We supply maintenance equipment to operators of electrical switch rooms, and sell it through dealers.
They ask for a wheeled inspection robot with an arm that can do the daily round of the panels.

1. We expect to build 100 a year. It is a premium product: dependable rounds matter more than the lowest price.
2. Standing 600 mm off a panel, it must reach any point straight ahead from 300 to 2,200 mm above the floor, with its sensing head level.
3. The arm carries 5 kg at its tool flange, head included. The flange follows ISO 9409-1-50-4-M6, so that dealers can fit other tools.
4. The head takes visible, thermal and depth images and picks up partial discharge. Its contact probe is insulated from the robot and gives way by at least 7 mm.
5. It passes a door opening 700 mm wide and 1,900 mm high, turns on the spot, and weighs no more than 220 kg.
6. It travels at 1 m/s between rooms, climbs ramps of 1 in 10 and crosses sills of 8 mm.
7. It runs 5 hours on a charge. Our docks are 48 V, with two contacts 70 mm apart, 121 mm above the floor.
8. With the arm stretched out and loaded, it stays upright on a floor 5° out of level.
9. It works among people. At full speed it must see and stop for a person in its path. There must be a stop button at the rear and on one side. Nothing may fall when power fails, and a trapped person must be freed without motor power.
10. Dealers exchange an arm joint's motor, gear or brake on site without breaking a glued joint, using hand tools and a few special ones.
11. We are a machining and assembly shop. We cannot pay for injection moulds, and two fitters build each robot without a crane.

# The design

**How far up and how far down**

The panel sets the layout. I start with an arm of 480 mm from shoulder to elbow and 475 mm from elbow to wrist. With the head level, the probe's tip lies 300 mm ahead of the last wrist joint. The front scanner stands out furthest, so at 600 mm off the panel the wrist is about 482 mm ahead of the shoulder. The arm can raise it by √(955² − 482²) = 824 mm. Downward, a shoulder that turns 120° either way from upright lowers it by about 710 mm. The wrist's own offset adds at most 99 mm either way.

A fixed shoulder would have to be at 1,280 mm or higher for the top point, and at 1,110 mm or lower for the bottom one, so no fixed height serves both. A longer arm would, but it loads the shoulder more and tips the robot sooner. I put the arm on a lift with a stroke of 700 mm, which moves the shoulder from 843 to 1,543 mm.

The door allows 1,900 mm, so the mast can stand at full height. A telescopic column would add sliding joints under the arm's moment for nothing. The robot is 1,700 mm high.

**Six wheels that all stay down**

Two driven wheels in the middle, 170 mm across on a track of 440 mm, turn the robot on the spot. Four casters hold it upright. On one rigid frame, a dip would leave the driven wheels hanging. Springs would press them down, but they also push the chassis off its casters. Instead, each driven wheel shares a swing arm with a rear caster. The pivot lies 58 mm behind the axle and the caster 225 mm behind it, so the driven wheel takes about (225 − 58) / 225 = 74% of the pivot's load. A pin in a larger hole stops the arm at 8.2° either way.

A ramp of 1 in 10 asks about 194 kg × 9.81 × (0.10 + 0.015 rolling) = 219 N. The gear motors give 2 × 11.5 N m / 0.085 m = 271 N at their rating. Grip counts too: a ramp of 7° would need a friction of 0.4 under the driven wheels.

The stretched arm pulls the robot forward. A solid steel bar of 180 × 90 × 210 mm under the rear of the floor plate, 27 kg, balances it. A longer base would do the same but turns in more room. The chassis is S235: an 8 mm floor plate, six square posts and an 8 mm deck, welded. The battery lies between the plates.

**A lift that cannot drop**

The carriage bears about 38 kg with arm and payload, or 369 N. A 20 × 10 ball screw with a 400 W servo gives 2π × 1.27 N m × 0.88 / 0.010 m = 700 N. The servo sits beside the screw and drives it by a toothed belt, so its own brake is useless if the belt breaks. I therefore key a second brake of 1.3 N m to the screw's lower end, where the load asks about 0.5.

Two size 20 rails stand 150 mm apart on an extruded 6063 mast. The arm's moment at the rails is about 220 N m. With the blocks 180 mm apart in height, that is 220 / 0.18 / 2 = 0.6 kN a block, which is light for this size.

The shelf must come through the column's skin. One wide opening would let hands and dust in, so two 12 mm blades of 7075 pass through 16 mm slots with brush strips.

**The shoulder sets the joint sizes**

I estimate 164 N m held at joint 2, with the arm level and 5 kg carried on top of the head. The payload's share is 5 × 9.81 × 1.08 m = 53 N m. In motion it comes to about 193. A size 25 strain-wave gear bears 140 N m on average, so it fails here. Joint 2 gets a size 32 cup gear and a 90 mm motor: 2.1 N m × 120 × 0.72 = 181 N m. The drive limits its peak to 217. Its thin crossed-roller bearing lies round the cup, which keeps the barrel at the 124 mm of its neighbours.

Joints 1 and 3 take size 25: 1.65 × 121 × 0.72 = 144 N m, where the elbow holds about 74. The wrist's three joints take size 17: 0.32 × 101 × 0.72 = 23 N m. Head and payload together, 8.2 kg at no more than 185 mm, ask at most 15 N m of the first of them, and the wrist's own weight a little more. Each joint has a power-off brake; joint 2's holds 2 × 120 = 240 N m.

For the dealers, the encoder hub and the centre tube are held by set screws. Motor, gear and brake leave the housing as units, while the housing stays on its link. Each link is clocked by one pin in an open slot and held by ten radial screws. At a large joint's peak torque each bears 217 / (10 × 0.049 m) = 0.44 kN, before any tilting load.

**Wires, head and people**

Power and data climb the mast in a drag chain and pass through the hollow joints. The wrist's cable bushes leave 8.6 mm. The bus takes 5 and the head's cable 4.5, so the head's cable leaves the forearm near the elbow and runs outside in a conduit that unplugs at the head. The brass probe slides 8 mm in an acetal guide, and its spring stands in an acetal seat.

One safety scanner looks out of a slot in the rear, and there is no room for a second between the battery and the front cover. I accept that the robot travels fast only rear first, with the arm folded and low, and at 0.3 m/s otherwise. Arm first, though, that scanner doesn't see the path, and 194 kg can pin a person against a panel even at that speed. A second one therefore hangs outside the front cover, from an 8 mm bracket under the deck's front edge; the skirt's halves close round the bracket. It sees about 200° and lengthens the robot by 92 mm. After a stop, a hold-to-run button opens the brake of one selected axis. The motor rail stays dead, and the shorted motor lets the axis give way slowly. The brakes still need the battery to open, though. If it is flat or isolated, only the wheels can be freed, by their hand release; the arm and the lift need a backup supply or hand releases of their own. Once the lift's brake is open, someone caught under the shelf would bear the carriage's 369 N. The lift's screw needs a hand crank that raises it while the button is held; its way through the covers has to be worked out.

**What a hundred a year allows**

Covers up to 935 mm long would need large injection moulds. I form them from ABS sheet, 3 mm thick, in halves with 1.5° of draft from the middle seam, and trim them on a router. Joint housings are sand-cast in A356 round one core and bored, since milling them from solid would cut most of the block away. The chassis plates are laser-cut, the lift's plates are milled, and most of the arm's turned pieces are 6061 or 7075. Rails, screw, gears, motors, wheels and most of the electronics are bought.

The chassis is welded first and takes its front casters, the battery, and then the wheel drives from below. The mast is built lying flat, with carriage and motor on it. At about 41 kg, two fitters can stand it on the deck. The covers close round it, and the arm goes on the shelf as a unit. The branch fuses sit on the mast behind a service door.

**Check against the brief**

- Panel points from 300 to 2,200 mm: met by geometry. The conduit's loop at the head is to be tested through those poses.
- 5 kg and the ISO flange: met. Joint 2 has 10% in hand while holding, with the head counted twice. Gear and motor ratings are to be confirmed with their makers.
- Head: it has all four senses, and the probe gives way by 8 mm: met. Its insulation is to be tested, at a voltage that the buyer has yet to name.
- Door and turning on the spot: met. The base is 580 mm wide, and the conduit's loop can stand a few millimetres outside it.
- 220 kg: my first estimate was 175 kg, but the pieces add up to about 194. Met on either figure, to be weighed.
- Speed: 2.5 turns a second × π × 0.17 m = 1.3 m/s, met rear first only. The ramp is met at the motors' rating; the wheels' grip on it is to be tested. I expect sills of 10 mm to pass on the run; to be tested.
- 5 hours: 48 V × 40 Ah / 5 h allows 384 W on average. Electronics, lights and brakes take at least 169 of it. To be tested on a real round.
- Dock: contacts at 121 mm, 70 mm apart: met. Charging is open: the battery's 15 cells need about 54 V to fill, and the charge switch can't raise the voltage. I must ask what the docks really give; if it is 48 V, the robot needs a step-up charger.
- Tipping: I estimate 11° with the arm stretched forward at the top of the lift, and rather less with it out to the side, against 5. The sideways angle governs, and I still have to work it out. To be tested.
- People: stop buttons are at the rear and on the right side, as asked, but none is on the left. Holding without power is met by the brakes. Stopping for a person and the slow release are to be tested. Freeing someone from under the shelf, or from the arm when the battery is dead, is not met yet.
- Dealer service: met, though the cables must first be drawn out of the joint, and joint 2's seal ring needs a six-pin socket and 150 N m.
- No injection moulds: met. Two fitters: met with a jack, as the chassis weighs about 106 kg once battery and wheel drives are in. Cost: not costed.

I have yet to draw the lift's crank in the model below, and a way to open the brakes without the battery. They hold up the release: I won't let a robot be built for use among people without them.

design.py (build123d, millimetres) builds the pieces and their assembly, and ends with product, the parts list, where each made piece names the folder of its shop programs. Its other words: bodies: what moves as one, the first standing still; joins: how the copies of a body hold; joints: a tree, each at 0 in the pose drawn; stops: copies that meet at the end of a range; couples: gears, screws, belts and cables; rolls: how it runs on the floor; springs: their two ends; cables: drawn only; order: each copy with the way it comes from, and how far; show: about six seconds of the product at work; along: threaded on before the wire is fixed; bends: pressed aside as the other moves; yearly: how many are made in a year; spec: the ratings, loads, sizes and flows of such a product; drives: what moves each axis; tools: tool points with their payload; tolerances: datums, sizes and fits that matter, by piece. Part 1 of 6:

FILE: design.py
"""Indoor power inspection robot: wheeled base, lift column, six-axis arm and sensor head.

The front (the shelf's side) is toward -x, the robot's left toward -y.
"""
import math
from collections import defaultdict
from functools import cache
from types import SimpleNamespace as Sizes

from build123d import *


def both(size, middle=0):
    return (middle - size, middle + size)


# ---------------------------------------------------------------- screws
PITCH = {2.5: 0.45, 3: 0.5, 4: 0.7, 5: 0.8, 6: 1, 8: 1.25, 10: 1.5, 20: 1.5, 22: 1.5, 118: 1}
CLEARANCE = {2.5: 2.9, 3: 3.4, 4: 4.5, 5: 5.5, 6: 6.6, 8: 9, 10: 11}
CAP_HEAD = {2.5: 4.5, 3: 5.5, 4: 7, 5: 8.5, 6: 10, 8: 13, 10: 16}
COUNTERBORE = {3: 6.5, 4: 7.5, 5: 9.5, 6: 10.5, 8: 14}
KEY = {2.5: 2, 3: 2.5, 4: 3, 5: 4, 6: 5, 8: 6, 10: 8}
SUNK_HEAD = 2.24  # ISO 10642, times the thread
WASHER = {5: (5.3, 10, 1), 8: (8.4, 16, 1.6)}  # ISO 7089: bore, outside, thickness
H7 = 0.01  # a reamed or bored seat lies this much over its nominal size
PIN_OVER, TIGHT = 0.008, -0.02  # so does a hardened dowel, while the hole into which it is pressed lies under it
LEAD = -0.5  # lead-in chamfer; in an outline a third number is a radius, or a chamfer if negative

# ---------------------------------------------------------------- covers
WALL, SEAM, GAP = 3, 0.2, 1.5  # a cemented or tongued seam; the gap between covers that are fixed apart
DRAFT = 1.5  # the halves taper from the middle seam
BASE_W, BASE_EDGE, SKIRT_Z = 580, 40, 42
BASE_PROFILE = [(-343, 14, 70), (340, 14, 65), (358, 150, 300), (279, 440, 175), (-369, 518, 50)]  # x, z, radius
BAND_LOW = [(-400, 355), (-347, 355, 8), (-285, 268, 190), (-165, 203, 300), (10, 175, 700), (400, 175)]
BAND_HIGH = [(-400, 386), (-347, 386, 8), (-280, 300, 170), (-160, 237, 290), (10, 208, 700), (400, 208)]
WAIST_TOP = [(-400, 453), (-351, 453, 8), (-300, 394, 140), (-215, 362, 300), (-80, 350, 900), (400, 350)]
BAY_Z = (250, 312)
BAY_MOUTH = [(400, BAY_Z[0]), (400, BAY_Z[1]), (84, BAY_Z[1], 16), (56, BAY_Z[0], 16)]
PANEL_W, PANEL_H, PANEL_R, PANEL_Z, PANEL_X = 254, 44, 8, 420, -363
SONAR_D, SONAR_PITCH = 22, 56
DOCK_W, DOCK_Z, DOCK_R = 140, (102, 140), 5  # charging window
VENT_Y, VENT_Z, VENT_D = range(110, 225, 16), (116, 132, 148), 10
RELIEF_W, RELIEF_H, RELIEF_RUN = 280, 15, 32  # in the lower edge of the skirt's front
LAP, LAP_OVER, LAP_X = (60, 26), 10, (90, 210)  # strips behind the side seams
COLUMN_LAPS = {"Deck cover": (-121, 792, -61), "Column shell": (-110, 1348, 43)}  # x, z, slope
SEAM_TONGUE, SEAM_TONGUE_Z = (50, 30), {"left": (110, 250), "right": (190, 310)}
LED_W, LED_T, LED_WAY_D = 8, 1.5, 6  # strips behind the light guides

COLUMN_X, COLUMN_EDGE = -172, 20
COLUMN_PROFILE = [(-375, 455), (215, 385), (215, 418), (152, 548, 420), (106, 722, 1100), (72, 1060, 1800), (87, 1547, 24),
                  (-28, 1602, 175), (COLUMN_X, 1522, 24), (COLUMN_X, 672, 600), (-203, 533, 100)]  # x, z, radius
FLARE_X = -290  # the side's flare is drawn here, and runs back along the deck's slope
COLUMN_SECTION = [(40, 440), (40, 1700), (-146, 1700), (-146, 662, 600), (-178, 532, 100), (-375, 440)]  # y, z, radius
DECK_SLOPE = 6.9
FOOT_LIMIT = [(-305, 486), (225, 420), (225, 1700), (-305, 1700)]  # the flare's edges lie under the deck
SHELL_LOW = [(-400, 850), (-152, 850, 10), (-78, 716, 450), (30, 600, 600), (128, 532, 20), (400, 532)]
SHELL_TOP = [(-400, 1315), (-149, 1315, 10), (-60, 1398, 400), (58, 1468, 10), (400, 1468)]
DOOR_CENTRE, DOOR_R, DOOR_Z, GUIDE_W = (432, 1036), 457, (752, 1306), 15
SLOT_Y, SLOT_W, SLOT_Z, NOTCH_R = 65, 16, (607, 1483), 4  # the slots end a finger's room under the blades
DOME_X, DOME_D, DOME_Z, RING_H, HEIGHT = -20, 326, 1586, 50, 1700
NECK_D, NECK_H, NECK_R, HALO_W, HALO_H = 164, 38, 6, 11, 4
VISOR_R, VISOR_ANGLE = (112, 146, 156), 76  # the window's inner edge, the light guide's, and the outer

SHELL_BLOCK_Z, SHELL_BLOCK_Y = (795, 1285), 68
DOOR_BRACKET_Z, DOOR_SCREW_Y, DOOR_FOOT_Y = (830, 1255), 38, 16
SWITCH_Y, SELECTOR_Y, STOP_Z, ISOLATOR_Z, ISOLATOR_DEPTH = 30, 80, 1190, 905, 38
SIDE_STOP, SIDE_RELEASE = (6, 1335), (4, 1386)  # on the column's right side, within reach of the arm
GASKET_T, GASKET_FREE = 1, 1.2  # under switches and the door's screws
NECK_SCREWS, DOME_WAY = (both(42), both(52)), 60
CAP_POSTS = ([DOME_X + x for x in NECK_SCREWS[0]], NECK_SCREWS[1])
CROWN_POSTS, CROWN_POST_R = (-100, 0, 100), 146
PAN_T, PAN_R = 2, 10

# ---------------------------------------------------------------- chassis
FLOOR_Z, FLOOR_T, FLOOR_L, FLOOR_W = 140, 8, 620, 480
TONGUE_W, FLOOR_TONGUES, DECK_TONGUE = 120, (-344, 346), -354  # they back the covers at the middle seam
FLOOR_TOP = FLOOR_Z + FLOOR_T
DECK_TOP, DECK_T, DECK_X, DECK_W = 346, 8, (-335, 215), 552
DECK_Z = DECK_TOP - DECK_T
POST, POST_X, POST_Y, TUBE_WALL, TUBE_R = 30, (-260, -175, 40), 158, 3, 4
BLOCK = (40, 36, 25)
BLOCK_Y = BASE_W / 2 - WALL - 23
SKIRT_BLOCK_X, WAIST_BLOCK_X, DECK_BLOCK_X = (-140, 140), (-230, 25), (-80, 150)
CASTER_X, CASTER_Y, CASTER_H, CASTER_D, CASTER_TRAIL = (-260, 225), 172, 100, 75, 22
CASTER_HOLES, CASTER_T = (both(26), both(30)), 5
CROSS_TUBE = (80, FLOOR_Z - CASTER_H, 2 * CASTER_Y + 90)
REAR_BAR, REAR_BAR_X, REAR_BAR_R = (180, 90, 210), 185, 2
WHEEL_D, WHEEL_W, WHEEL_BOSS, TRACK = 170, 50, 10, 440
AXLE_Z = WHEEL_D / 2
# Each swing arm rocks freely between its drive wheel and a rear caster. All six wheels stay down, and no spring pushes the chassis off its casters.
# The drive wheels carry 800 N, and 580 N with the arm stretched at the top of the lift under its rated load; the robot then tips at 11 degrees.
# Braking toward the arm unloads them, so they slip before a caster lifts; rear first their brakes give 2.2 m/s2, and the front casters bear 2.7.
# With the arm low, a ramp of 7 degrees asks 260 N of the drives' rated 271 and a friction of 0.4; one of 10, taken front uphill, 360 N of their peak 800 and 0.35,
# and the brakes hold 376 N. The casters take sills of 10 on the run; higher ones need a wedge.
SWING_Y, SWING_T, SWING_NOSE, PIVOT_X, PIVOT_Z = 170, 20, 186, 58, 58
STOP_PIN, STOP_PIN_D, STOP_HOLE_D = 40, 8, 19.5  # it rocks 8.2 degrees each way, for the foot and the crest of a 10 degree ramp
PAD_T, PAD_SCREWS = 10, (134, 170)
CLEVIS_X, CLEVIS_SCREWS, CLEVIS_W, CLEVIS_GAP, CLEVIS_DEPTH = (44, 112), (68, 92), 45, SWING_T + 3.2, 75
CLEVIS_Z, CLEVIS_PINS = PIVOT_Z - 15, ((PIVOT_X, 12), (PIVOT_X + STOP_PIN, STOP_PIN_D))
GEARBOX_PCD, HUB_PCD = 76, 28
BATTERY, BATTERY_X = (310, 260, 184), -107
CLAMP_W, CLAMP_FOOT, CLAMP_T = 70, 28, 2
BOX, BOX_X, BOX_T, BOX_PILLAR, HARNESS_Y, HARNESS_Z = (200, 400, 81), 200, 1.5, 80, 75, 62
BOX_POSTS = (both(86), both(180))
FAN_HOLES = (both(25), both(25))
BAY_X, BAY_T, BAY_SCREW_Z = POST_X[-1] + POST / 2, 2, (280, 324)
# The scanner hangs head down from the deck, through the bay's roof: its plane lies 50 under its base, in the middle of the slot, which leaves it 240 degrees
SCANNER, SCANNER_BODY_H, SCANNER_X, SCANNER_HOLES = (103, 107, 80), 38, 245, (both(35), both(40))
# A second one hangs outside the front cover, from a bracket as thick as the deck and under its tongue; the cover leaves it about 200 degrees
FRONT_SCANNER_X, FRONT_BRACKET_END, FRONT_SCREWS = -416, -306, ((-342, -318), both(40))
DOCK_SCREWS, DOCK_TAB, CONTACT_Y = (292, 45), 11, 35
PANEL_FOOT = (-322, 112)
POWER_BOARD, POWER_BOARD_Z = (132, 122), 1050  # on the mast's back, its fuses behind the service door
POWER_BOARD_HOLES = (both(61), both(40))
POWER_PLUGS = {"battery": (-33, -30), "contactors": (-11, -30), "converters": (-56, -8), "brake relay": (-2, -52), "wrist": (16, -52),
               "right drive": (-44, 33), "lift drive": (-22, 33), "arm": (0, 33), "chopper": (22, 33), "left drive": (44, 33)}
DECK_WAY, DECK_WAYS, MOTOR_WAY = (36, 70, 12), [(-272, -122, 90), (-2, -182), (-2, 182)], (72, 120)  # cable holes
ACCESS_D = 12  # for a driver
# bought boxes: length, width, height; where their middles stand, and how they are turned
COMPUTER, SAFETY_CONTROLLER, SWITCH = (150, 130, 55), (120, 70, 60), (100, 70, 30)
SERVO_DRIVE, CONVERTER, CONTACTOR, FUSE = (110, 72, 36), (130, 90, 38), (44, 44, 62), (70, 26, 34)
AIR_SENSOR, ANTENNA, IO_MODULE, SENSOR_HUB = (70, 50, 28), (50, 50, 22), (110, 44, 40), (70, 44, 26)
ROUTER, CHOPPER, CHARGE_SWITCH, PRECHARGE = (84, 74, 25), (110, 60, 40), (50, 30, 24), (50, 20, 18)
RELAY = (44, 30, 30)
# plugs have 70 of room before the computer, and an aisle of 52 between switch and safety controller
IN_BOX = {"Computer": (COMPUTER, [(0, -92)]), "Safety controller": (SAFETY_CONTROLLER, [(61, 104, 90)]), "Network switch": (SWITCH, [(-61, 112, 90)])}
ON_DECK = {"Servo drive": (SERVO_DRIVE, [(-250, -205), (-250, 205), (-250, 62)]), "Converter 24 V": (CONVERTER, [(115, -110)]),
           "Converter 12 V": (CONVERTER, [(115, 110)]), "Contactor": (CONTACTOR, [(-140, 205), (-66, 205)]), "Main fuse": (FUSE, [(-125, -205)]),
           "Remote IO": (IO_MODULE, [(115, 0)]), "Brake chopper": (CHOPPER, [(-250, -62)]), "Charge switch": (CHARGE_SWITCH, [(-52, -205, 90)]),
           "Precharge resistor": (PRECHARGE, [(66, 234)]), "Precharge relay": (RELAY, [(160, 208)]), "Brake relay": (RELAY, [(160, -208)])}
IN_DOME = {"Air sensor": (AIR_SENSOR, [(110, 0, 90)]), "Router": (ROUTER, [(-92, 0, 90)])}
OVER_RIM = {"Antenna": (ANTENNA, [(0, -98), (0, 98)])}  # on pillars as high as the metal ring, under the plastic crown
IN_HEAD = {"Sensor hub": (SENSOR_HUB, [(-32, -88, 90)])}
GROMMET_D, BAND_LEAD_X = 22, 50
EAR, EAR_T = 7, 2  # the screws of a bought box stand this far off its ends

# ---------------------------------------------------------------- lift
STROKE, LEAD_SCREW = 700, 10
FOOT_T, TOP_T = 15, 12
MAST_Z = (DECK_TOP + FOOT_T, 1468)
MAST_X, MAST_W, RECESS_X, RECESS_W, MAST_WALL = (-105, -20), 194, -80, 84, 6
MAST_PORTS, PORT_THREAD = [(x, y) for x in (-95, -30) for y in both(87)] + [(-30, 0)], 24
FOOT_SCREWS = [(x, y) for x in (-145, -88, -32) for y in both(131)] + [(2, y) for y in both(60)]
RAIL_Y, RAIL_Z, RAIL_LEN, RAIL_PITCH = 75, 366, 1000, 60
RAIL_HOLES = [20 + RAIL_PITCH * k for k in range(17)]
RAIL_HOLE_D, RAIL_POSITION = 6, 0.4  # a size 20 rail is drilled 6 x 9.5 x 8.5 for M5; the zone in which each of the mast's threads lies
GUIDE_Z, GUIDE_HOLES = (420, 600), (both(18), both(16))
CARRIAGE_X, CARRIAGE_W, CARRIAGE_Z = (-150, -135), 244, (379, 750)
SCREW_X, SCREW_Z = -108, (367, 1506)
SCREW_BRAKE_D, SCREW_BRAKE_H, SCREW_BRAKE_PCD, BRAKE_KEY_Z = 50, 30, 43, 370
SUPPORT_Z, SUPPORT_Y = (400, 1420), 27  # lower faces of the floating and the fixed support
NUT_Z, NUT_H, NUT_PCD, NUT_ANGLES = 545, 45, 47, (45, 90, 135, 225, 270, 315)  # DIN 69051 flange, six M6
NUT_SCREWS = (both(27), (22, 37))
MOTOR_X, MOTOR_PCD, PULLEY_D, PULLEY_Z = 22, 70, 37, 1482
BUFFER_H, BUFFER_Y = 18, 48
KEY_Z, KEY_L, KEYS = PULLEY_Z + 3, 16, {14: (5, 3), 12: (4, 2.5)}  # DIN 6885 A, by shaft: width and height, and depth in the shaft
GUARD_X, GUARD_W, GUARD_H, GUARD_T, GUARD_SCREWS = (-136, 58), 72, 33, 2, ([-20], both(44))
SWITCH_Z = (385, 1335)
CHAIN_W, CHAIN_H, CHAIN_WALL, CHAIN_R, CHAIN_Y, CHAIN_Z = 30, 15, 2.5, 38, 116.5, (560, 925)  # its moving and its fixed end
CHAIN_X = both(CHAIN_R, CARRIAGE_X[1] + CHAIN_H / 2 + CHAIN_R)
CHAIN_GUIDE, CHAIN_GUIDE_T, CHAIN_GUIDE_Z, CHAIN_GUIDE_SCREWS = 30, 4, (505, 975), (530, 715, 900)
CHAIN_GUIDE_CORNER = (CHAIN_X[1] + CHAIN_H / 2 + CHAIN_GUIDE_T, MAST_W / 2)
STRIP_X, STRIP_T, STRIP_RIB = -170, 4, (10, 40, 2)
STRIP_SCREW_Y = 30

# ---------------------------------------------------------------- shelf and arm
J1_X, SHELF_Z, SHELF_T, SHELF_W, SHELF_X, GUSSET_T = -285, (632, 721), 30, 160, (-375, -182), 9
BLADE_T, BLADE_SCREWS, BLADE_DOWELS = 12, (639, 701, 714), (650, 690)
BLADE_WAYS = {660.5: 8.5, 670: 5.5, 679.5: 8.5}  # height and bore, for the signals, the wrist's supply and the arm's
SAFETY_EDGE = (16, SHELF_W - 4, 8)
ARM_PLUG_D, ARM_SOCKET_L, ARM_PLUG_Z, ARM_PLUG_TAIL, ARM_PLUG_SLEEVE = 24, 16, (-60, -36), 26, 28
PLUG_WAY_D = 76  # in the shelf: fingers reach the plug's sleeve, and the whole plug passes
FOOT_D, FOOT_H, FOOT_FLANGE, FOOT_PCD = 150, 22, 10, 132
SHOULDER_Z, SHOULDER_Y, SHOULDER_NECK_D = 843, (-68, 62), 116
UPPER_ARM, FOREARM = 480, 475
UPPER_LEAN, FORE_DROP, TOOL_DROP = 6, 22.5, 45
UPPER_TUBE, FORE_TUBE = (110, 102), (78, 72)
UPPER_TUBE_FROM, FORE_TUBE_FROM, FORE_TUBE_TO = 76, 62, 387
UPPER_SPIGOT, FORE_SPIGOT = (102.4, 25), (72.3, 21)
ROOT_D, ROOT_CENTRE, ROOT_AXIS, ROOT_NECK_D = 112, 24, 40, 70
WRIST_NECK, TOOL_FLANGE_H, TOOL_PILOT_D = 54, 32, 31.5
CONDUIT_D, CONDUIT_WALL, CONDUIT_R, CONDUIT_TILT, CONDUIT_SPAN, CLIP_AT = 18, 1.5, 60, 25, (-28, 372), (104, 358)

# The joints, along their own axis: z = 0 at the seam
LARGE = Sizes(
    tag="L", ratio=121, screw=4, small_screw=3,
    barrel_d=124, barrel_len=112, cavity_d=116, ring_z=-52, neck_z=-56, neck_d=100, neck_bore=91, cap_h=14, cap_bore=106,
    gear_d=110, fixed_pcd=102, fixed_count=12, gear_screw_len=35, spline_d=85, flex_d=63.5, out_pcd=77, out_count=12,
    race_d=86, race_bore=68, seal_d=92, seal_z=(-7, -3), seal_flange_z=-9,
    spline_z=-11, race_z=(-28, -12), hat_z=-31, seat_z=-36, pilot_d=92,
    rim_d=116, face_z=3, spigot_d=98, spigot_z=16, radial_z=9.5, pin=6, pin_depth=10, dish_d=60,
    shaft_d=25, shaft_bore=21, collar_d=42, generator_pcd=35, tube=(20, 17), bearing=(25, 37, 7), inner_ring=28.8, bearing_name="6805",
    wall_z=-34, stator=(76, 46), stator_z=(-71, -35), cup_d=88, cup_z=-73.5, plate_z=-79, post_pcd=82, post_count=4,
    generator_z=(-13, -3), boss_z=-25, rotor_z=-67.5, post_z=-79, bus_z=-70,
    brake_d=60, brake_pcd=52, brake_z=-93, brake_len=20, encoder_d=44, encoder_z=-106, board_z=-109, board_d=90, lead_r=33.5, lead_d=6,
    tube_bearing_d=27, tube_bearing_name="6704", notch=(6, 18), bus_d=7, bus_y=-3, plug_r=24, plug_x=(-31, 17), plug_y=3, pegs=both(6.85),
    magnet_d=35, hub_screw=8, contacts=5)
SMALL = Sizes(
    tag="S", ratio=101, screw=3, small_screw=2.5,
    barrel_d=86, barrel_len=84, cavity_d=79, ring_z=-39, neck_z=-42, neck_d=74, neck_bore=66, cap_h=14, cap_bore=70,
    gear_d=80, fixed_pcd=74, fixed_count=12, gear_screw_len=25, spline_d=60, flex_d=43.2, out_pcd=54, out_count=12,
    race_d=62, race_bore=47, seal_d=66, seal_z=(-6, -3), seal_flange_z=-7,
    spline_z=-8, race_z=(-21, -9), hat_z=-23, seat_z=-27, pilot_d=66,
    rim_d=84, face_z=2.5, spigot_d=64, spigot_z=11.5, radial_z=7.5, pin=4, pin_depth=8, dish_d=34,
    shaft_d=17, shaft_bore=13, collar_d=32, generator_pcd=26, tube=(12, 10), bearing=(17, 26, 5), inner_ring=19.9, bearing_name="6803",
    wall_z=-29.5, stator=(50, 30), stator_z=(-46, -30.5), cup_d=60, cup_z=-48, plate_z=-55, post_pcd=55, post_count=3,
    generator_z=(-10, -3), boss_z=-23, rotor_z=-45, post_z=-55, bus_z=-42,
    brake_d=40, brake_pcd=34, brake_z=-65, brake_len=14, encoder_d=28, encoder_z=-78, board_z=-81, board_d=63, lead_r=22, lead_d=3.5,
    tube_bearing_d=18, tube_bearing_name="6701", notch=(5, 8), bus_d=5, bus_y=0, plug_r=17, plug_x=(-21.2, 11.5), plug_y=0, pegs=both(2.35),
    magnet_d=20, hub_screw=5, contacts=2)
# J2 lifts the whole arm. In the same barrel it has a size 32 cup gear, whose circular spline is held, and a thin output bearing round the cup
HEAVY = Sizes(**vars(LARGE) | dict(
    ratio=-120, fixed_pcd=100, gear_screw_len=65, spline_d=90, flex_d=81.3, out_pcd=40, out_count=8,
    race_d=105, race_bore=100, race_z=(-14, -6), seal_d=111, seal_z=(-5.5, -1.5), spline_z=-26, hat_z=-40, seat_z=-49, pilot_d=91, dish_d=28,
    wall_z=-42.5, stator=(90, 60), stator_z=(-75.5, -43.5), cup_d=109, cup_z=-78,
    generator_z=(-26.5, -16.5), boss_z=-33.5, rotor_z=-71.5, post_z=-83, bus_z=-92))
J2_GEAR_SCREW, J2_RIB_Z, J2_RACE_D, J2_TRACK_D, J2_CAM_BORE, J2_BRAKE_WELL = 5, -18, 116, 104, 48, 75
CUP_SCREW, CUP_SCREW_L, CUP_BOSS, CUP_BOSS_Z, CUP_SUNK, CUP_ROOM = 8, 16, (54, 26), (-2, 2), 1.5, 85  # the flexspline's boss, its recess in the flange, and the bore round the cup
RING_THREAD, RING_THREAD_L, RING_RELIEF, RING_PIN_D = 118, 5.5, (118.4, 1.5), 3.2  # J2's seal ring is screwed into the barrel
RACE_CLAMP_T, RACE_CLAMP_PCD, RACE_CLAMP_PILOT, RACE_CLAMP_GAP = 3, 94, 1.5, 0.3
FLANGE_SKIRT_Z = HEAVY.race_z[0] + RACE_CLAMP_PILOT + RACE_CLAMP_GAP
CAP_SPIGOT, CAP_SCREW_Z, BOARD_T, BOSS_WALL = 9, 5.5, 1.6, 3
GEAR_FIT, SPLINE_PILOT = 0.02, 2.5  # one H7 bore centres motor, flexspline and output bearing; the bearing centres the circular spline
TUBE_BEARING_W, HUB_GRIP, MOTOR_RING, MAGNET_H = 4, 8, (3.5, 5), 3.5
# Set screws hold the encoder hub on the rotor shaft and the centre tube in the output flange, so a joint comes apart from both ends with no bond broken:
# flange, seal, gear and motor leave to the front (J2's motor and circular spline to the rear), and the housing stays on its link; hub and tube, and then the brake, leave the motor to the rear
TUBE_SCREW, TUBE_SCREW_WAY, HUB_SCREW_ANGLE = 8, 4.2, 30
PIN_ANGLE, PIN_PLAY = 90, 0.03
PEG_D, PEG_X = 3, 5.82  # Micro-Fit 3.0 side-entry plugs

# ---------------------------------------------------------------- head: x up, y across, z along the tool
HEAD_X, HEAD_Y, HEAD_L, HEAD_WALL, HEAD_R, HEAD_PLATE = (-73, 27), (-168, 82), 158, 3, 3.5, 8
HEAD_SEAT, HEAD_SEAT_R, HEAD_PLAY = 2.5, 2.1, 0.15  # the wall that is left round the plate's milled seat, its corners, and the play a side
BULKHEAD_Z, BULKHEAD_T, BULKHEAD_POSTS = 96, 4, [(-58, 58), (-5, 36), (-58, -143), (-5, -143)]
PANE_T = 3
TIP_D, TIP_OUT, TIP_TRAVEL, TIP_COLLAR, GUIDE_PCD = 14, 66, 8, (132, 140), 35
TIP_SEAT_D, TIP_SEAT_H, TIP_SEAT_FLOOR = 20, 22, 4
PROBE_AT, PROBE_D = (-8, -34), 14
DISC_AT, DISC_D, DISC_HOLE, DISC_SUNK, DISC_SCREWS = (-106, 109), 66, 66.5, 2, 29
SOCKETS_AT = [(-4, 26), (-36, 43)]
U_CENTRE, U_R, U_W, U_BED, U_PLAY, U_LED_T = (-24, 80), 35, 11, 2, 0.2, 1
CAMERAS = {"Visible camera": (-46, 28), "Thermal camera": (-46, -24), "Depth camera": (-46, -93)}
GLAND_AT, GLAND_RISE, GLAND_REACH = (-2, 60), 15, 24  # an elbow, so that the conduit passes the wrist's barrel

# ================================================================ sketches and holes
ON_FLOOR = (Align.CENTER, Align.CENTER, Align.MIN)
FLIP = Rot(180, 0, 0)


def sin(degrees):
    return math.sin(math.radians(degrees))


def cos(degrees):
    return math.cos(math.radians(degrees))


def tan(degrees):
    return math.tan(math.radians(degrees))


def outline(corners):
    """A face through corners (x, y), (x, y, radius) or (x, y, -chamfer)."""
    points, edges, ends = [Vector(*c[:2]) for c in corners], [], []
    for k, corner in enumerate(corners):
        at, size = points[k], corner[2] if len(corner) > 2 else 0
        back, on = (points[k - 1] - at).normalized(), (points[(k + 1) % len(points)] - at).normalized()
        half = back.get_angle(on) / 2
        reach = size / tan(half) if size > 0 else -size
        start, end = at + back * reach, at + on * reach
        if size > 0:
            edges.append(Edge.make_three_point_arc(start, at + (back + on).normalized() * (size / sin(half) - size), end))
        elif size < 0:
            edges.append(Edge.make_line(start, end))
        ends.append((start, end))
    edges += [Edge.make_line(a[1], b[0]) for a, b in zip(ends, ends[1:] + ends[:1]) if (a[1] - b[0]).length > 1e-6]
    face = Face(Wire(edges))
    return face if face.normal_at().Z > 0 else Face(Wire(edges[::-1])) if Face(Wire(edges[::-1])).normal_at().Z > 0 else -face


def spun(corners):
    """The solid that an outline (radius, z) sweeps round the z axis."""
    return Solid.revolve(Plane.XZ * outline(corners), 360, Axis.Z)


def ring(bore, outside, z0, z1):
    return spun([(bore / 2, z0), (outside / 2, z0), (outside / 2, z1), (bore / 2, z1)])


def block(x0, x1, y0, y1, z0, z1):
    return Solid.make_box(abs(x1 - x0), abs(y1 - y0), abs(z1 - z0), Plane((min(x0, x1), min(y0, y1), min(z0, z1))))


def across(face, y0=-400, y1=400):
    """A side-view face (x, z) drawn out along y."""
    return Solid.extrude(Plane.XZ.offset(-y0) * face, (0, y1 - y0, 0))


def hole(d, depth):
    add(ring(0, d, -depth, 0.1), mode=Mode.SUBTRACT)


def clear(thread, depth):
    hole(CLEARANCE[thread], depth)


def tapped(thread, depth, through=False, pitches=3):
    """A blind one is drilled so many pitches deeper than its thread."""
    hole(thread, depth)
    if not through:
        hole(thread - PITCH[thread], depth + pitches * PITCH[thread])


def dowelled(d, depth):
    """A blind reamed hole, with its drill's point."""
    r = (d + H7) / 2
    add(spun([(0, 0.1), (r, 0.1), (r, -depth), (0, -depth - 0.3 * d)]), mode=Mode.SUBTRACT)


def counterbored(thread, sunk, depth):
    hole(COUNTERBORE[thread], sunk)
    clear(thread, depth)


def countersunk(thread, depth):
    head, shank = SUNK_HEAD * thread / 2, CLEARANCE[thread] / 2
    add(spun([(0, 0.1), (head + 0.1, 0.1), (shank, shank - head), (shank, -depth), (0, -depth)]), mode=Mode.SUBTRACT)


def circle_of(pcd, count, z, start=0):
    """Places on a bolt circle, each with its z axis along the circle's."""
    return [Rot(0, 0, start + 360 * k / count) * Pos(pcd / 2, 0, z) for k in range(count)]


def radially(d, count, z, start=0):
    """Places round a cylinder, each with its z axis pointing outward."""
    return [at * Rot(0, 90, 0) for at in circle_of(d, count, z, start)]


def grid(xs, ys, z=0):
    return [Pos(x, y, z) for x in xs for y in ys]


def facing(at, way, x_dir=None):
    return Location(Plane(origin=at, z_dir=way, x_dir=x_dir))


def flipped(places):
    return [at * FLIP for at in places]


# ================================================================ the skin, and the covers cut from it
def shrunk(corners, inset):
    face = outline(corners)
    return Face(face.outer_wire().offset_2d(-inset, kind=Kind.INTERSECTION)) if inset else face


def tapered(corners, inset, depth):
    """A side profile drawn out toward -y with the covers' draft."""
    face = Plane.XZ * shrunk(corners, inset / cos(DRAFT))
    return Solid.extrude_taper(face if face.normal_at().Y < 0 else -face, (0, -depth, 0), DRAFT)


@cache
def base_body(inset):
    """The left half of the base, solid."""
    with BuildPart() as body:
        add(tapered(BASE_PROFILE, inset, BASE_W / 2 - inset))
        fillet(body.faces().sort_by(Axis.Y)[0].edges(), BASE_EDGE - inset)
    return body.part


@cache
def column_body(inset):
    """The left half of the column, solid: it narrows toward the back and flares into the deck."""
    run = Vector(1, tan(DRAFT), -tan(DECK_SLOPE))
    section = Plane.YZ.offset(FLARE_X) * shrunk(COLUMN_SECTION, inset)
    with BuildPart() as body:
        add(tapered(COLUMN_PROFILE, inset, 300))
        add(Solid.extrude(Pos(run * -120) * section, run * 700), mode=Mode.INTERSECT)
        crease = [e for e in body.edges() if e.center().Y < -100 and e.center().Z > 1400]
        fillet([e for e in crease if abs(e.center().Y + 140) < 10], COLUMN_EDGE - inset)
        add(across(outline(FOOT_LIMIT), -262, 0), mode=Mode.INTERSECT)
    return body.part


def under(seam, gap=GAP):
    """The upper edge of the cover below a seam."""
    return [(x, z - gap, *radius) for x, z, *radius in seam]


def left_half(side_view):
    return across(side_view, -BASE_W, -SEAM)


def between(low, high, gap=GAP):
    """The room of a left cover that lies between two seams."""
    return left_half(outline(low + under(high, gap)[::-1]))


def level(z):
    return [(-400, z), (400, z)]


def door_shape(grown):
    """The side view of the service door, or of its light guide's outer edge."""
    x, z = DOOR_CENTRE
    r, z0, z1 = DOOR_R + grown, DOOR_Z[0] - grown, DOOR_Z[1] + grown
    low, top = ((x - math.sqrt(r ** 2 - (h - z) ** 2), h) for h in (z0, z1))
    with BuildSketch() as side:
        with BuildLine():
            ThreePointArc(low, (x - r, z), top)
            Polyline(top, (400, z1), (400, z0), low)
        make_face()
        fillet(side.vertices().group_by(Axis.X)[0] + side.vertices().group_by(Axis.X)[1], 12 + grown)
    return side.face()


@cache
def base_shell():
    return base_body(0) - base_body(WALL)


@cache
def column_shell():
    return column_body(0) - column_body(WALL)


def whole(half):
    return half + half.mirror(Plane.XZ)


def window(x, y, z, w, h, r):
    """A round-cornered opening through a front or rear wall."""
    return Solid.extrude(Plane.YZ.offset(x - 40) * outline([(y + a * w / 2, z + b * h / 2, r) for a, b in ((-1, -1), (1, -1), (1, 1), (-1, 1))]), (80, 0, 0))


def slot_notch():
    return window(COLUMN_X, 0, sum(SLOT_Z) / 2, 2 * SLOT_Y + SLOT_W, SLOT_Z[1] - SLOT_Z[0], NOTCH_R)


def relief():
    """The edge (y, z) of the relief in the left skirt's front."""
    y, top = -RELIEF_W / 2, SKIRT_Z + RELIEF_H
    return [(10, top), (y, top), (y - 1.5 * RELIEF_RUN, top - 1.5 * RELIEF_H)]


def make_skirt_left():
    with BuildPart() as skirt:
        add(base_shell())
        add(between(level(SKIRT_Z), BAND_LOW, SEAM), mode=Mode.INTERSECT)
        add(Solid.extrude(Plane.YZ.offset(-400) * outline([*relief(), (10, 0)]), (120, 0, 0)), mode=Mode.SUBTRACT)
        add(window(350, 0, sum(DOCK_Z) / 2, DOCK_W + 2, DOCK_Z[1] - DOCK_Z[0] + 2, DOCK_R), mode=Mode.SUBTRACT)
        add(window(PANEL_X, 0, DECK_Z - DECK_T / 2, SCANNER[1] + 2, DECK_T + 2, 2), mode=Mode.SUBTRACT)  # the front scanner's bracket
        add(window(PANEL_X, 0, DECK_TOP + 2, 12, 24, 2), mode=Mode.SUBTRACT)  # its cable, through the upper edge
        with Locations(*[facing((360, -y, z), (1, 0, 0)) for y in VENT_Y for z in VENT_Z]):
            hole(VENT_D, 30)
    return skirt.part


def make_light_band_left():
    with BuildPart() as band:
        add(base_shell())
        add(between(BAND_LOW, BAND_HIGH), mode=Mode.INTERSECT)
    return band.part


def make_band_strip_left():
    middle = [tuple((a + b) / 2 for a, b in zip(low, high)) for low, high in zip(BAND_LOW, BAND_HIGH)]
    with BuildPart() as strip:
        add(base_body(WALL))
        add(base_body(WALL + LED_T), mode=Mode.SUBTRACT)
        add(between(under(middle, LED_W / 2), middle, -LED_W / 2), mode=Mode.INTERSECT)
    return strip.part


def make_band_strip_right():
    return mirrored(make_band_strip_left())


def make_lap_strip():
    """Cemented behind a cover's edge."""
    with BuildPart() as lap:
        with BuildSketch():
            RectangleRounded(*LAP, 4)
        extrude(amount=WALL)
    return lap.part


def make_seam_tongue():
    """Cemented into each skirt in turn, so that the two halves hold each other flush."""
    length, height = SEAM_TONGUE
    edge = length / 2 * tan(DRAFT)
    with BuildPart() as tongue:
        with BuildSketch():
            add(outline([(0, 0), (edge, -length / 2, -1.5), (4, -length / 2), (4, length / 2), (edge, length / 2, -1.5)]))
        extrude(amount=height / 2, both=True)
    return tongue.part


def behind_front(z):
    """A place on the middle seam, inside the base's front wall."""
    (x0, z0, _), (x1, z1, _) = BASE_PROFILE[0], BASE_PROFILE[-1]
    lean = math.degrees(math.atan2(x1 - x0, z1 - z0))
    return Pos(x0 + (z - z0) * tan(lean), 0, z) * Rot(0, lean, 0) * Pos(WALL / cos(DRAFT), 0, 0)


def make_waist_left():
    with BuildPart() as waist:
        add(base_shell())
        add(between(BAND_HIGH, WAIST_TOP), mode=Mode.INTERSECT)
        add(across(outline(BAY_MOUTH)), mode=Mode.SUBTRACT)
        add(window(PANEL_X, 0, PANEL_Z, PANEL_W + 1, PANEL_H + 1, PANEL_R + 0.5), mode=Mode.SUBTRACT)
    return waist.part


@cache
def deck_body(inset):
    return base_body(inset) + column_body(inset)


def make_deck_cover_left():
    with BuildPart() as cover:
        add(deck_body(0))
        add(deck_body(WALL), mode=Mode.SUBTRACT)
        add(between(WAIST_TOP, level(2000)), mode=Mode.INTERSECT)
        add(between(under(SHELL_LOW), level(2000)), mode=Mode.SUBTRACT)
        add(slot_notch(), mode=Mode.SUBTRACT)
    return cover.part


def make_column_shell_left():
    opening = door_shape(GUIDE_W)
    with BuildPart() as shell:
        add(column_shell())
        add(between(SHELL_LOW, SHELL_TOP), mode=Mode.INTERSECT)
        add(across(opening), mode=Mode.SUBTRACT)
        add(slot_notch(), mode=Mode.SUBTRACT)
    return shell.part


def mirrored(left):
    with BuildPart() as right:
        mirror(left, about=Plane.XZ)
    return right.part


def make_skirt_right():
    return mirrored(make_skirt_left())


def make_light_band_right():
    return mirrored(make_light_band_left())


def make_deck_cover_right():
    return mirrored(make_deck_cover_left())


def on_column_side(x, z, s, depth=0):
    """A place on the column's flat left (s = -1) or right side, so far under its outside."""
    return facing((x, s * (column_inside(x) + WALL - depth), z), (sin(DRAFT), s * cos(DRAFT), 0), (cos(DRAFT), -s * sin(DRAFT), 0))


def side_switches():
    return [on_column_side(*at, 1) for at in (SIDE_STOP, SIDE_RELEASE)]


def make_column_shell_right():
    left = make_column_shell_left()
    with BuildPart() as shell:
        mirror(left, about=Plane.XZ)
        with Locations(*side_switches()):
            hole(22.3, 10)
    return shell.part


def make_door_light_guide_left():
    outer, inner = door_shape(GUIDE_W - GAP), door_shape(0)
    with BuildPart() as guide:
        add(column_shell())
        add(left_half(outer), mode=Mode.INTERSECT)
        add(across(inner), mode=Mode.SUBTRACT)
    return guide.part


def make_door_light_guide_right():
    return mirrored(make_door_light_guide_left())


def make_door_strip_left():
    inner, outer = (door_shape(grown) for grown in both(LED_W / 2, (GUIDE_W - GAP) / 2))
    with BuildPart() as strip:
        add(column_body(WALL))
        add(column_body(WALL + LED_T), mode=Mode.SUBTRACT)
        add(left_half(outer), mode=Mode.INTERSECT)
        add(across(inner), mode=Mode.SUBTRACT)
    return strip.part


def make_door_strip_right():
    return mirrored(make_door_strip_left())


def make_waist_right():
    return mirrored(make_waist_left())


def on_door(y, z):
    """A place on the door's outside, square to it."""
    (x0, z0), (x1, z1) = (COLUMN_PROFILE[k][:2] for k in ((4, 5) if z < COLUMN_PROFILE[5][1] else (5, 6)))
    lean = math.degrees(math.atan2(x1 - x0, z1 - z0))
    at = Vector(x0 + (z - z0) * tan(lean) - abs(y) * tan(DRAFT) / cos(lean), y, z)
    return facing(at, (cos(lean) * cos(DRAFT), math.copysign(sin(DRAFT), y), -sin(lean) * cos(DRAFT)))


def door_screws(z):
    return [on_door(y, z) for y in both(DOOR_SCREW_Y)]


def door_switches():
    return [on_door(SWITCH_Y, STOP_Z), on_door(SELECTOR_Y, STOP_Z), on_door(SWITCH_Y, ISOLATOR_Z)]


def make_door_left():
    """Half of the service door over the fuses."""
    side = door_shape(0)
    with BuildPart() as door:
        add(column_shell())
        add(left_half(side), mode=Mode.INTERSECT)
        with Locations(*[door_screws(z)[0] * Pos(0, 0, 1) for z in DOOR_BRACKET_Z]):
            clear(4, 8)
    return door.part


def make_door_right():
    left = make_door_left()
    with BuildPart() as door:
        mirror(left, about=Plane.XZ)
        with Locations(*[at * Pos(0, 0, 1) for at in door_switches()]):
            hole(22.3, 8)
    return door.part


def door_bracket(z):
    """A bridge from the mast's back to the door."""
    with BuildPart() as bracket:
        with BuildSketch(Plane.XY.offset(z - 9)):
            add(outline([(MAST_X[1], -47), (120, -47), (120, -29), (MAST_X[1] + 8, -29, 4), (MAST_X[1] + 8, 29, 4), (120, 29), (120, 47), (MAST_X[1], 47)]))
        extrude(amount=18)
        add(whole(column_body(WALL)), mode=Mode.INTERSECT)
        with Locations(*[facing((MAST_X[1] + 8, y, z), (1, 0, 0)) for y in both(DOOR_FOOT_Y)]):
            clear(5, 8)
        with Locations(*door_screws(z)):
            hole(5, 14)  # heat-set insert M4
    return bracket.part


def make_lower_door_bracket():
    return door_bracket(DOOR_BRACKET_Z[0])


def make_upper_door_bracket():
    return door_bracket(DOOR_BRACKET_Z[1])


def column_inside(x):
    """From the middle to the inside of the column's flat side."""
    return -COLUMN_SECTION[2][0] - WALL - (x - FLARE_X) * tan(DRAFT)


def make_shell_block():
    """Cemented into a column shell, and screwed to the mast's back."""
    wall = lambda x: column_inside(MAST_X[1] + x)
    with BuildPart() as piece:
        with BuildSketch():
            add(outline([(0, SHELL_BLOCK_Y - 10), (10, SHELL_BLOCK_Y - 10), (10, 100, 20), (28, wall(28) - 8), (28, wall(28)), (0, wall(0))]))
        extrude(amount=12.5, both=True)
        with Locations(facing((10, SHELL_BLOCK_Y, 0), (1, 0, 0))):
            clear(5, 10)
    return piece.part


def make_cover_block():
    """Cemented into a base cover, whose wall lies at +y."""
    length, width, height = BLOCK
    wall = BASE_W / 2 - WALL - BLOCK_Y
    with BuildPart() as piece:
        with BuildSketch():
            add(outline([(-length / 2, wall), (-12, wall - width, 6), (12, wall - width, 6), (length / 2, wall)]))
        extrude(amount=height)
        with Locations(Pos(0, 0, height)):
            hole(6, height)  # passes an M5 screw, or takes an M5 heat-set insert
    return piece.part


def on_arch(x, y):
    """A place on the column's arched top, square to it."""
    point, normal = column_body(0).find_intersection_points(Axis((x, y, HEIGHT), (0, 0, -1)))[0]
    return facing(point, normal)


@cache
def halo_lead():
    r = (NECK_D + HALO_W) / 2 + 1
    return on_arch(DOME_X - r * cos(85), -r * sin(85))


def cap_half():
    """The column's arched top; with the neck it lifts off for the lift's belt."""
    with BuildPart() as cap:
        add(column_shell())
        add(between(SHELL_TOP, level(2000)), mode=Mode.INTERSECT)
        add(slot_notch(), mode=Mode.SUBTRACT)
        add(Pos(DOME_X, 0, 0) * ring(0, NECK_D + 0.2, 1500, HEIGHT), mode=Mode.SUBTRACT)
    return cap.part


def make_cap_left():
    half, lead = cap_half(), halo_lead()
    with BuildPart() as cap:
        add(half)
        with Locations(lead * Pos(0, 0, 1)):
            hole(LED_WAY_D, 6)
    return cap.part


def make_cap_right():
    return mirrored(cap_half())


def cup(d, height, radius):
    """A spun pan, its bottom on z = 0."""
    r = d / 2
    return spun([(0, 0), (r, 0, radius), (r, height), (r - PAN_T, height), (r - PAN_T, PAN_T, radius - PAN_T), (0, PAN_T)])


def make_neck():
    with BuildPart() as neck:
        add(cup(NECK_D, NECK_H, NECK_R))
        with Locations(*grid(*NECK_SCREWS, PAN_T)):
            clear(6, PAN_T)
        with Locations(Pos(DOME_WAY, 0, PAN_T)):
            hole(24, PAN_T)  # dome harness
    return neck.part


def arched_ring(bore, outside, low, high):
    """Round the neck, between two heights over the column's top."""
    top = whole(column_body(0) & block(-150, 100, -110, 0, 1500, HEIGHT))
    with BuildPart() as halo:
        add(Pos(DOME_X, 0, 0) * ring(bore, outside, 1520, HEIGHT))
        add(Pos(0, 0, high) * top, mode=Mode.INTERSECT)
        add(Pos(0, 0, low) * top, mode=Mode.SUBTRACT)
    return halo.part


def make_cap_light_ring():
    plain, groove = arched_ring(NECK_D + 0.2, NECK_D + 2 * HALO_W + 4, 0.6, HALO_H), arched_ring(*both(LED_W + 1, NECK_D + HALO_W + 2), 0, 0.6 + LED_T)
    with BuildPart() as halo:
        add(plain)
        add(groove, mode=Mode.SUBTRACT)
    return halo.part


def make_cap_strip():
    return arched_ring(*both(LED_W, NECK_D + HALO_W + 2), 0.6, 0.6 + LED_T)


def unit_place(x, y, turn=0):
    return Pos(x, y, 0) * Rot(0, 0, turn)


def unit_screws(size, z=0):
    return grid(both(size[0] / 2 + EAR), [0], z)


def units_screws(units, z):
    return [unit_place(*spot) * at for size, spots in units.values() for spot in spots for at in unit_screws(size, z)]


def crown_posts(z):
    return [Rot(0, 0, a) * Pos(CROWN_POST_R, 0, z) for a in CROWN_POSTS]


def make_dome_ring():
    with BuildPart() as pan:
        add(cup(DOME_D, RING_H, PAN_R))
        with Locations(*grid(*NECK_SCREWS, PAN_T)):
            clear(6, PAN_T)
        with Locations(*crown_posts(PAN_T), *units_screws(IN_DOME | OVER_RIM, PAN_T)):
            clear(4, PAN_T)
        with Locations(Pos(DOME_WAY, 0, PAN_T)):
            hole(24, PAN_T)
        with Locations(*[Rot(0, 0, a) * Pos(128, 0, PAN_T) for a in (-44, -36, -28, 28, 36, 44)]):
            hole(8.5, PAN_T)  # air for the gas sensor
    return pan.part


def crown_body(inset, low=RING_H):
    r, rise = DOME_D / 2, HEIGHT - DOME_Z - RING_H
    big = (r ** 2 + rise ** 2) / (2 * rise)
    ball = Pos(0, 0, RING_H + rise - big) * Solid.make_sphere(big - inset, angle1=30)
    return ball & block(*both(DOME_D), *both(DOME_D), low, 200)


def visor_sector(r0, r1, play=0):
    """In plan, toward the front."""
    reach = 250 * tan(VISOR_ANGLE / 2)
    with BuildSketch() as sector:
        Circle(r1 - play)
        Circle(r0 + play, mode=Mode.SUBTRACT)
        add(outline([(-2 * play, 0), (-250 - 2 * play, -reach), (-250 - 2 * play, reach)]), mode=Mode.INTERSECT)
        fillet(sector.vertices(), 4.5 - play)
    return sector.face()


def crown_part(sector, mode=Mode.INTERSECT, insets=(0, WALL)):
    with BuildPart() as shell:
        add(crown_body(insets[0]))
        add(crown_body(insets[1]), mode=Mode.SUBTRACT)
        extrude(sector, 200, dir=(0, 0, 1), mode=mode)
    return shell.part


def make_dome_crown():
    return crown_part(visor_sector(VISOR_R[0], VISOR_R[2]), Mode.SUBTRACT)


def make_dome_light_guide():
    return crown_part(visor_sector(VISOR_R[1] - 0.1, VISOR_R[2], 0.1))


def make_dome_strip():
    return crown_part(visor_sector(*VISOR_R[1:], 1.5), insets=(WALL, WALL + LED_T))


def make_dome_visor():
    return crown_part(visor_sector(VISOR_R[0], VISOR_R[1], 0.1))

def make_crown_post():
    """Cemented into the crown, and screwed to the ring."""
    with BuildPart() as post:
        with BuildSketch(Plane.XY.offset(PAN_T)):
            with Locations((CROWN_POST_R, 0)):
                RectangleRounded(13, 24, 3)
        extrude(amount=100)
        add(crown_body(WALL) + ring(0, DOME_D, 0, RING_H), mode=Mode.INTERSECT)
        with Locations(Pos(CROWN_POST_R, 0, PAN_T) * FLIP):
            hole(5, 12)  # heat-set insert M4
    return post.part


def dome_lead():
    """Under the middle of the crown's light strip."""
    point, normal = crown_body(WALL + LED_T).find_intersection_points(Axis((-sum(VISOR_R[1:]) / 2, 0, 200), (0, 0, -1)))[0]
    return facing(point, normal)


def sonar_places():
    return [facing((PANEL_X, SONAR_PITCH * k, PANEL_Z), (-1, 0, 0)) for k in (-1.5, -0.5, 0.5, 1.5)]


def make_sensor_panel():
    foot_x, foot_y = PANEL_FOOT
    leg = outline([(PANEL_X + 8, PANEL_Z + 15), (PANEL_X + 8, PANEL_Z - 15), (-343, PANEL_Z - 28, 10), (-338, DECK_TOP), (foot_x + 10, DECK_TOP),
                   (foot_x + 10, DECK_TOP + 6), (-330, DECK_TOP + 6), (-334, PANEL_Z - 15, 20)])
    inside = whole(base_body(WALL + 0.5) & block(-400, -300, -200, 0, DECK_TOP, 600))
    with BuildPart() as panel:
        add(block(-400, PANEL_X + 10, *both(PANEL_W / 2 + 6), *both(PANEL_H / 2 + 6, PANEL_Z)))  # a flange behind the waist
        add(across(outline([(-400, PANEL_Z - 15), (PANEL_X + 20, PANEL_Z - 15), (PANEL_X + 30, 600), (-400, 600)]), -8, 8))  # it props the deck cover's seam
        add(inside, mode=Mode.INTERSECT)
        with BuildSketch(Plane.YZ.offset(PANEL_X)):
            with Locations((0, PANEL_Z)):
                RectangleRounded(PANEL_W, PANEL_H, PANEL_R)
        extrude(amount=10)
        for y in both(foot_y):
            add(across(leg, y - 8, y + 8))
        with Locations(*sonar_places()):
            hole(SONAR_D + 0.4, 10)
        with Locations(*grid([foot_x], both(foot_y), DECK_TOP + 6)):
            clear(5, 6)
    return panel.part


# ================================================================ chassis
def block_screws(xs, z):
    return grid(xs, both(BLOCK_Y), z)


def caster_holes():
    """In the underside of the cross tube."""
    return flipped([Pos(0, y, -CROSS_TUBE[1] / 2) * at for y in both(CASTER_Y) for at in grid(*CASTER_HOLES)])


def clamp_places():
    """Each clamp's origin is where the battery's side meets the floor; its foot points along +x."""
    length, width, _ = BATTERY
    return [Pos(BATTERY_X + length / 2, 0, FLOOR_TOP), Pos(BATTERY_X - length / 2, 0, FLOOR_TOP) * Rot(0, 0, 180),
            Pos(-55, width / 2, FLOOR_TOP) * Rot(0, 0, 90), Pos(-55, -width / 2, FLOOR_TOP) * Rot(0, 0, -90)]


def clamp_screws():
    return grid([CLAMP_FOOT - 10], both(20), CLAMP_T)


def clevis_screws(y, z):
    return grid(CLEVIS_SCREWS, both(14, y), z)


def box_screws():
    return [Pos(BOX_X, 0, FLOOR_TOP) * at for at in units_screws(IN_BOX, 0) + grid(*BOX_POSTS)]


def make_floor_plate():
    x, y, ear, notch = FLOOR_L / 2, FLOOR_W / 2, BLOCK_Y + 12, (TRACK - WHEEL_W) / 2 - 3
    (front, rear), t = FLOOR_TONGUES, TONGUE_W / 2
    half = [(front, -t, 8), (-x, -t - 20, 8), (-x, -y, 30), (-162, -y, 6), (-162, -ear, 8), (-118, -ear, 8), (-118, -y, 6), (-78, -y, 6), (-78, -notch, 6),
            (78, -notch, 6), (78, -y, 6), (118, -y, 6), (118, -ear, 8), (162, -ear, 8), (162, -y, 6), (x, -y, 30), (x, -t - 20, 8), (rear, -t, 8)]
    with BuildPart() as plate:
        with BuildSketch(Plane.XY.offset(FLOOR_Z)):
            add(outline(half + [(a, -b, r) for a, b, r in half[::-1]]))
            with Locations((BATTERY_X - 20, 0)):
                RectangleRounded(190, 170, 20, mode=Mode.SUBTRACT)
            with Locations(*grid([MOTOR_WAY[0]], both(MOTOR_WAY[1]))):
                Circle(GROMMET_D / 2, mode=Mode.SUBTRACT)
        extrude(amount=FLOOR_T)
        with Locations(*[at for y in both(SWING_Y) for at in clevis_screws(y, FLOOR_TOP)]):
            clear(6, FLOOR_T)
        with Locations(*[at * spot * Pos(0, 0, -CLAMP_T) for at in clamp_places() for spot in clamp_screws()]):
            tapped(6, FLOOR_T, through=True)
        with Locations(*block_screws(SKIRT_BLOCK_X, FLOOR_TOP), *grid([DOCK_SCREWS[0]], both(DOCK_SCREWS[1]), FLOOR_TOP)):
            tapped(5, FLOOR_T, through=True)
        with Locations(*box_screws()):
            tapped(4, FLOOR_T, through=True)
    return plate.part


def make_deck_plate():
    below = [at * spot for at in clamp_places() for spot in clamp_screws()] + [at for y in both(SWING_Y) for at in clevis_screws(y, 0)] + box_screws()
    (front, rear), y, t = DECK_X, DECK_W / 2, TONGUE_W / 2
    half = [(DECK_TONGUE, -t, 8), (front, -t - 20, 8), (front, -y, 30), (rear, -y, 30), (rear, -t, 8), (SCANNER_X + 47, -t, 8)]
    with BuildPart() as plate:
        with BuildSketch(Plane.XY.offset(DECK_Z)):
            add(outline(half + [(a, -b, r) for a, b, r in half[::-1]]))
            with Locations(*[unit_place(*at) for at in DECK_WAYS]):
                RectangleRounded(*DECK_WAY, mode=Mode.SUBTRACT)
            with Locations(*ON_DECK["Converter 24 V"][1], *ON_DECK["Converter 12 V"][1]):
                RectangleRounded(100, 64, 12, mode=Mode.SUBTRACT)  # air for the converters
            with Locations(*[(at.position.X, at.position.Y) for at in below if at.position.X < rear or abs(at.position.Y) < t]):
                Circle(ACCESS_D / 2, mode=Mode.SUBTRACT)
            with Locations((SCANNER_X, 0)):
                Circle(GROMMET_D / 2, mode=Mode.SUBTRACT)
        extrude(amount=DECK_T)
        with Locations(*[Pos(x, y, DECK_TOP) for x, y in FOOT_SCREWS]):
            tapped(8, DECK_T, through=True)
        with Locations(*block_screws(WAIST_BLOCK_X, DECK_TOP), *grid([PANEL_FOOT[0]], both(PANEL_FOOT[1]), DECK_TOP), *front_screws(DECK_TOP)):
            tapped(5, DECK_T, through=True)
        with Locations(*block_screws(DECK_BLOCK_X, DECK_TOP), *scanner_screws(DECK_TOP)):
            clear(5, DECK_T)
        with Locations(*units_screws(ON_DECK, DECK_TOP)):
            tapped(4, DECK_T, through=True)
    return plate.part


def make_post():
    with BuildPart() as post:
        with BuildSketch(Plane.XY.offset(FLOOR_TOP)):
            RectangleRounded(POST, POST, TUBE_R)
            RectangleRounded(POST - 2 * TUBE_WALL, POST - 2 * TUBE_WALL, TUBE_R - TUBE_WALL, mode=Mode.SUBTRACT)
        extrude(amount=DECK_Z - FLOOR_TOP)
        with Locations(*[facing((POST / 2, 0, z), (1, 0, 0)) for z in BAY_SCREW_Z]):
            tapped(3, TUBE_WALL, through=True)
    return post.part


def make_cross_tube():
    width, height, length = CROSS_TUBE
    with BuildPart() as tube:
        with BuildSketch(Plane.XZ):
            RectangleRounded(width, height, TUBE_R)
            RectangleRounded(width - 2 * TUBE_WALL, height - 2 * TUBE_WALL, TUBE_R - TUBE_WALL, mode=Mode.SUBTRACT)
        extrude(amount=length / 2, both=True)
        with Locations(*caster_holes()):
            clear(8, TUBE_WALL)
    return tube.part


def make_rear_bar():
    """It balances the arm, and loads the drive wheels."""
    width, height, length = REAR_BAR
    with BuildPart() as bar:
        with BuildSketch(Plane.XZ), Locations((0, -height / 2)):
            RectangleRounded(width, height, REAR_BAR_R)
        extrude(amount=length / 2, both=True)
        chamfer(bar.faces().filter_by(Axis.Y).edges(), -LEAD)
    return bar.part


def gearbox_screws(z):
    return circle_of(GEARBOX_PCD, 4, z, 45)


def make_swing_arm():
    """Drawn flat, the axle at its origin; x runs back and y up."""
    seat, pivot = CASTER_H - AXLE_Z, PIVOT_Z - AXLE_Z
    side = [(-40, pivot - 18, 14), (SWING_NOSE - 46, pivot - 18, 20), (SWING_NOSE, seat - 16, 6), (SWING_NOSE, seat), (42, seat, 12), (28, 39, 10), (-40, 39, 14)]
    with BuildPart() as arm:
        with BuildSketch():
            add(outline(side))
            Circle(32.05, mode=Mode.SUBTRACT)  # gearbox pilot
        extrude(amount=SWING_T / 2, both=True)
        with Locations(Pos(PIVOT_X, pivot, SWING_T / 2)):
            hole(16 + H7, SWING_T)
        with Locations(Pos(PIVOT_X + STOP_PIN, pivot, SWING_T / 2)):
            hole(STOP_HOLE_D, SWING_T)
        with Locations(*gearbox_screws(SWING_T / 2)):
            tapped(5, SWING_T, through=True)
        with Locations(*[facing((x, seat, 0), (0, 1, 0)) for x in PAD_SCREWS]):
            tapped(8, 17)
    return arm.part


def pad_screws():
    return grid([x - CASTER_X[1] for x in PAD_SCREWS], [0], PAD_T)


def make_caster_pad():
    """It lies on the swing arm's rear end, its origin on the caster's swivel."""
    half = [(PAD_SCREWS[0] - 12 - CASTER_X[1], -15, 6), (-36, -42, 10), (38, -42, 10)]
    with BuildPart() as pad:
        with BuildSketch():
            add(outline(half + [(x, -y, r) for x, y, r in half[::-1]]))
        extrude(amount=PAD_T)
        with Locations(*grid(*CASTER_HOLES, PAD_T)):
            tapped(8, PAD_T, through=True)
        with Locations(*pad_screws()):
            countersunk(8, PAD_T)
    return pad.part


def pin_screw(x, z):
    """It comes up through a cheek of the clevis, and bears on a pin."""
    return Pos(x, (CLEVIS_W + CLEVIS_GAP) / 4, z) * FLIP


def make_clevis():
    with BuildPart() as clevis:
        with BuildSketch(Plane.XY.offset(CLEVIS_Z)):
            with Locations((sum(CLEVIS_X) / 2, 0)):
                Rectangle(CLEVIS_X[1] - CLEVIS_X[0], CLEVIS_W)
        extrude(amount=FLOOR_Z - CLEVIS_Z)
        add(block(*CLEVIS_X, *both(CLEVIS_GAP / 2), 0, CLEVIS_Z + CLEVIS_DEPTH), mode=Mode.SUBTRACT)
        for x, d in CLEVIS_PINS:
            with Locations(facing((x, CLEVIS_W / 2, PIVOT_Z), (0, 1, 0))):
                hole(d + H7, CLEVIS_W)
            with Locations(pin_screw(x, CLEVIS_Z)):
                tapped(4, 15, through=True)
        with Locations(*clevis_screws(0, FLOOR_Z)):
            tapped(6, 13)
    return clevis.part


def make_bush():
    with BuildPart() as bush:
        add(spun([(6.03, -9.5), (8.025, -9.5, LEAD), (8.025, 0), (11, 0), (11, 1.5), (6.03, 1.5)]))
    return bush.part


def coil(outside, wire, length):
    with BuildPart() as spring:
        add(ring(outside - 2 * wire, outside, 0, length))
    return spring.part


def make_gear_motor_case():
    """Along z, outward; z = 0 is the flange's face on the swing arm."""
    with BuildPart() as case:
        with BuildSketch(Plane.XY.offset(-150)):
            RectangleRounded(60, 60, 7)
            with Locations(*gearbox_screws(0)):
                Circle(5.5, mode=Mode.SUBTRACT)  # its corners let the flange's screws by
        extrude(amount=105)
        with BuildSketch():
            RectangleRounded(68, 68, 6)
        extrude(amount=-5)
        add(spun([(0, -45), (32, -45), (32, 19, LEAD), (20.05, 19), (20.05, 12), (22.05, 12), (22.05, 4), (0, 4)]))
        add(block(30, 42, 9, 23, -135, -110))  # plug
        with Locations(*gearbox_screws(0)):
            clear(5, 5)
    return case.part


def make_gear_motor_output():
    with BuildPart() as flange:
        add(spun([(0, 4.05), (22, 4.05), (22, 11.95), (20, 11.95), (20, 25), (8, 25), (8, 29, LEAD), (0, 29)]))
        with Locations(*circle_of(HUB_PCD, 4, 25)):
            hole(5, 12)
    return flange.part


def make_wheel():
    r, web, outside = WHEEL_D / 2, WHEEL_BOSS + 10, WHEEL_BOSS + WHEEL_W
    with BuildPart() as wheel:
        add(spun([(8.02, 0), (24, 0), (24, WHEEL_BOSS), (r, WHEEL_BOSS, 6), (r, outside, 6), (r - 22, outside), (r - 26, web, 5), (8.02, web)]))
        with Locations(*circle_of(HUB_PCD, 4, web)):
            clear(5, web)
    return wheel.part


def make_caster_plate():
    with BuildPart() as plate:
        with BuildSketch(Plane.XY.offset(-CASTER_T)):
            RectangleRounded(72, 80, 8)
        extrude(amount=CASTER_T)
        add(spun([(0, -CASTER_T), (18, -CASTER_T), (18, -7), (21, -9), (18, -11), (18, -14), (0, -14)]))  # swivel race
        with Locations(*grid(*CASTER_HOLES)):
            clear(8, CASTER_T)
    return plate.part
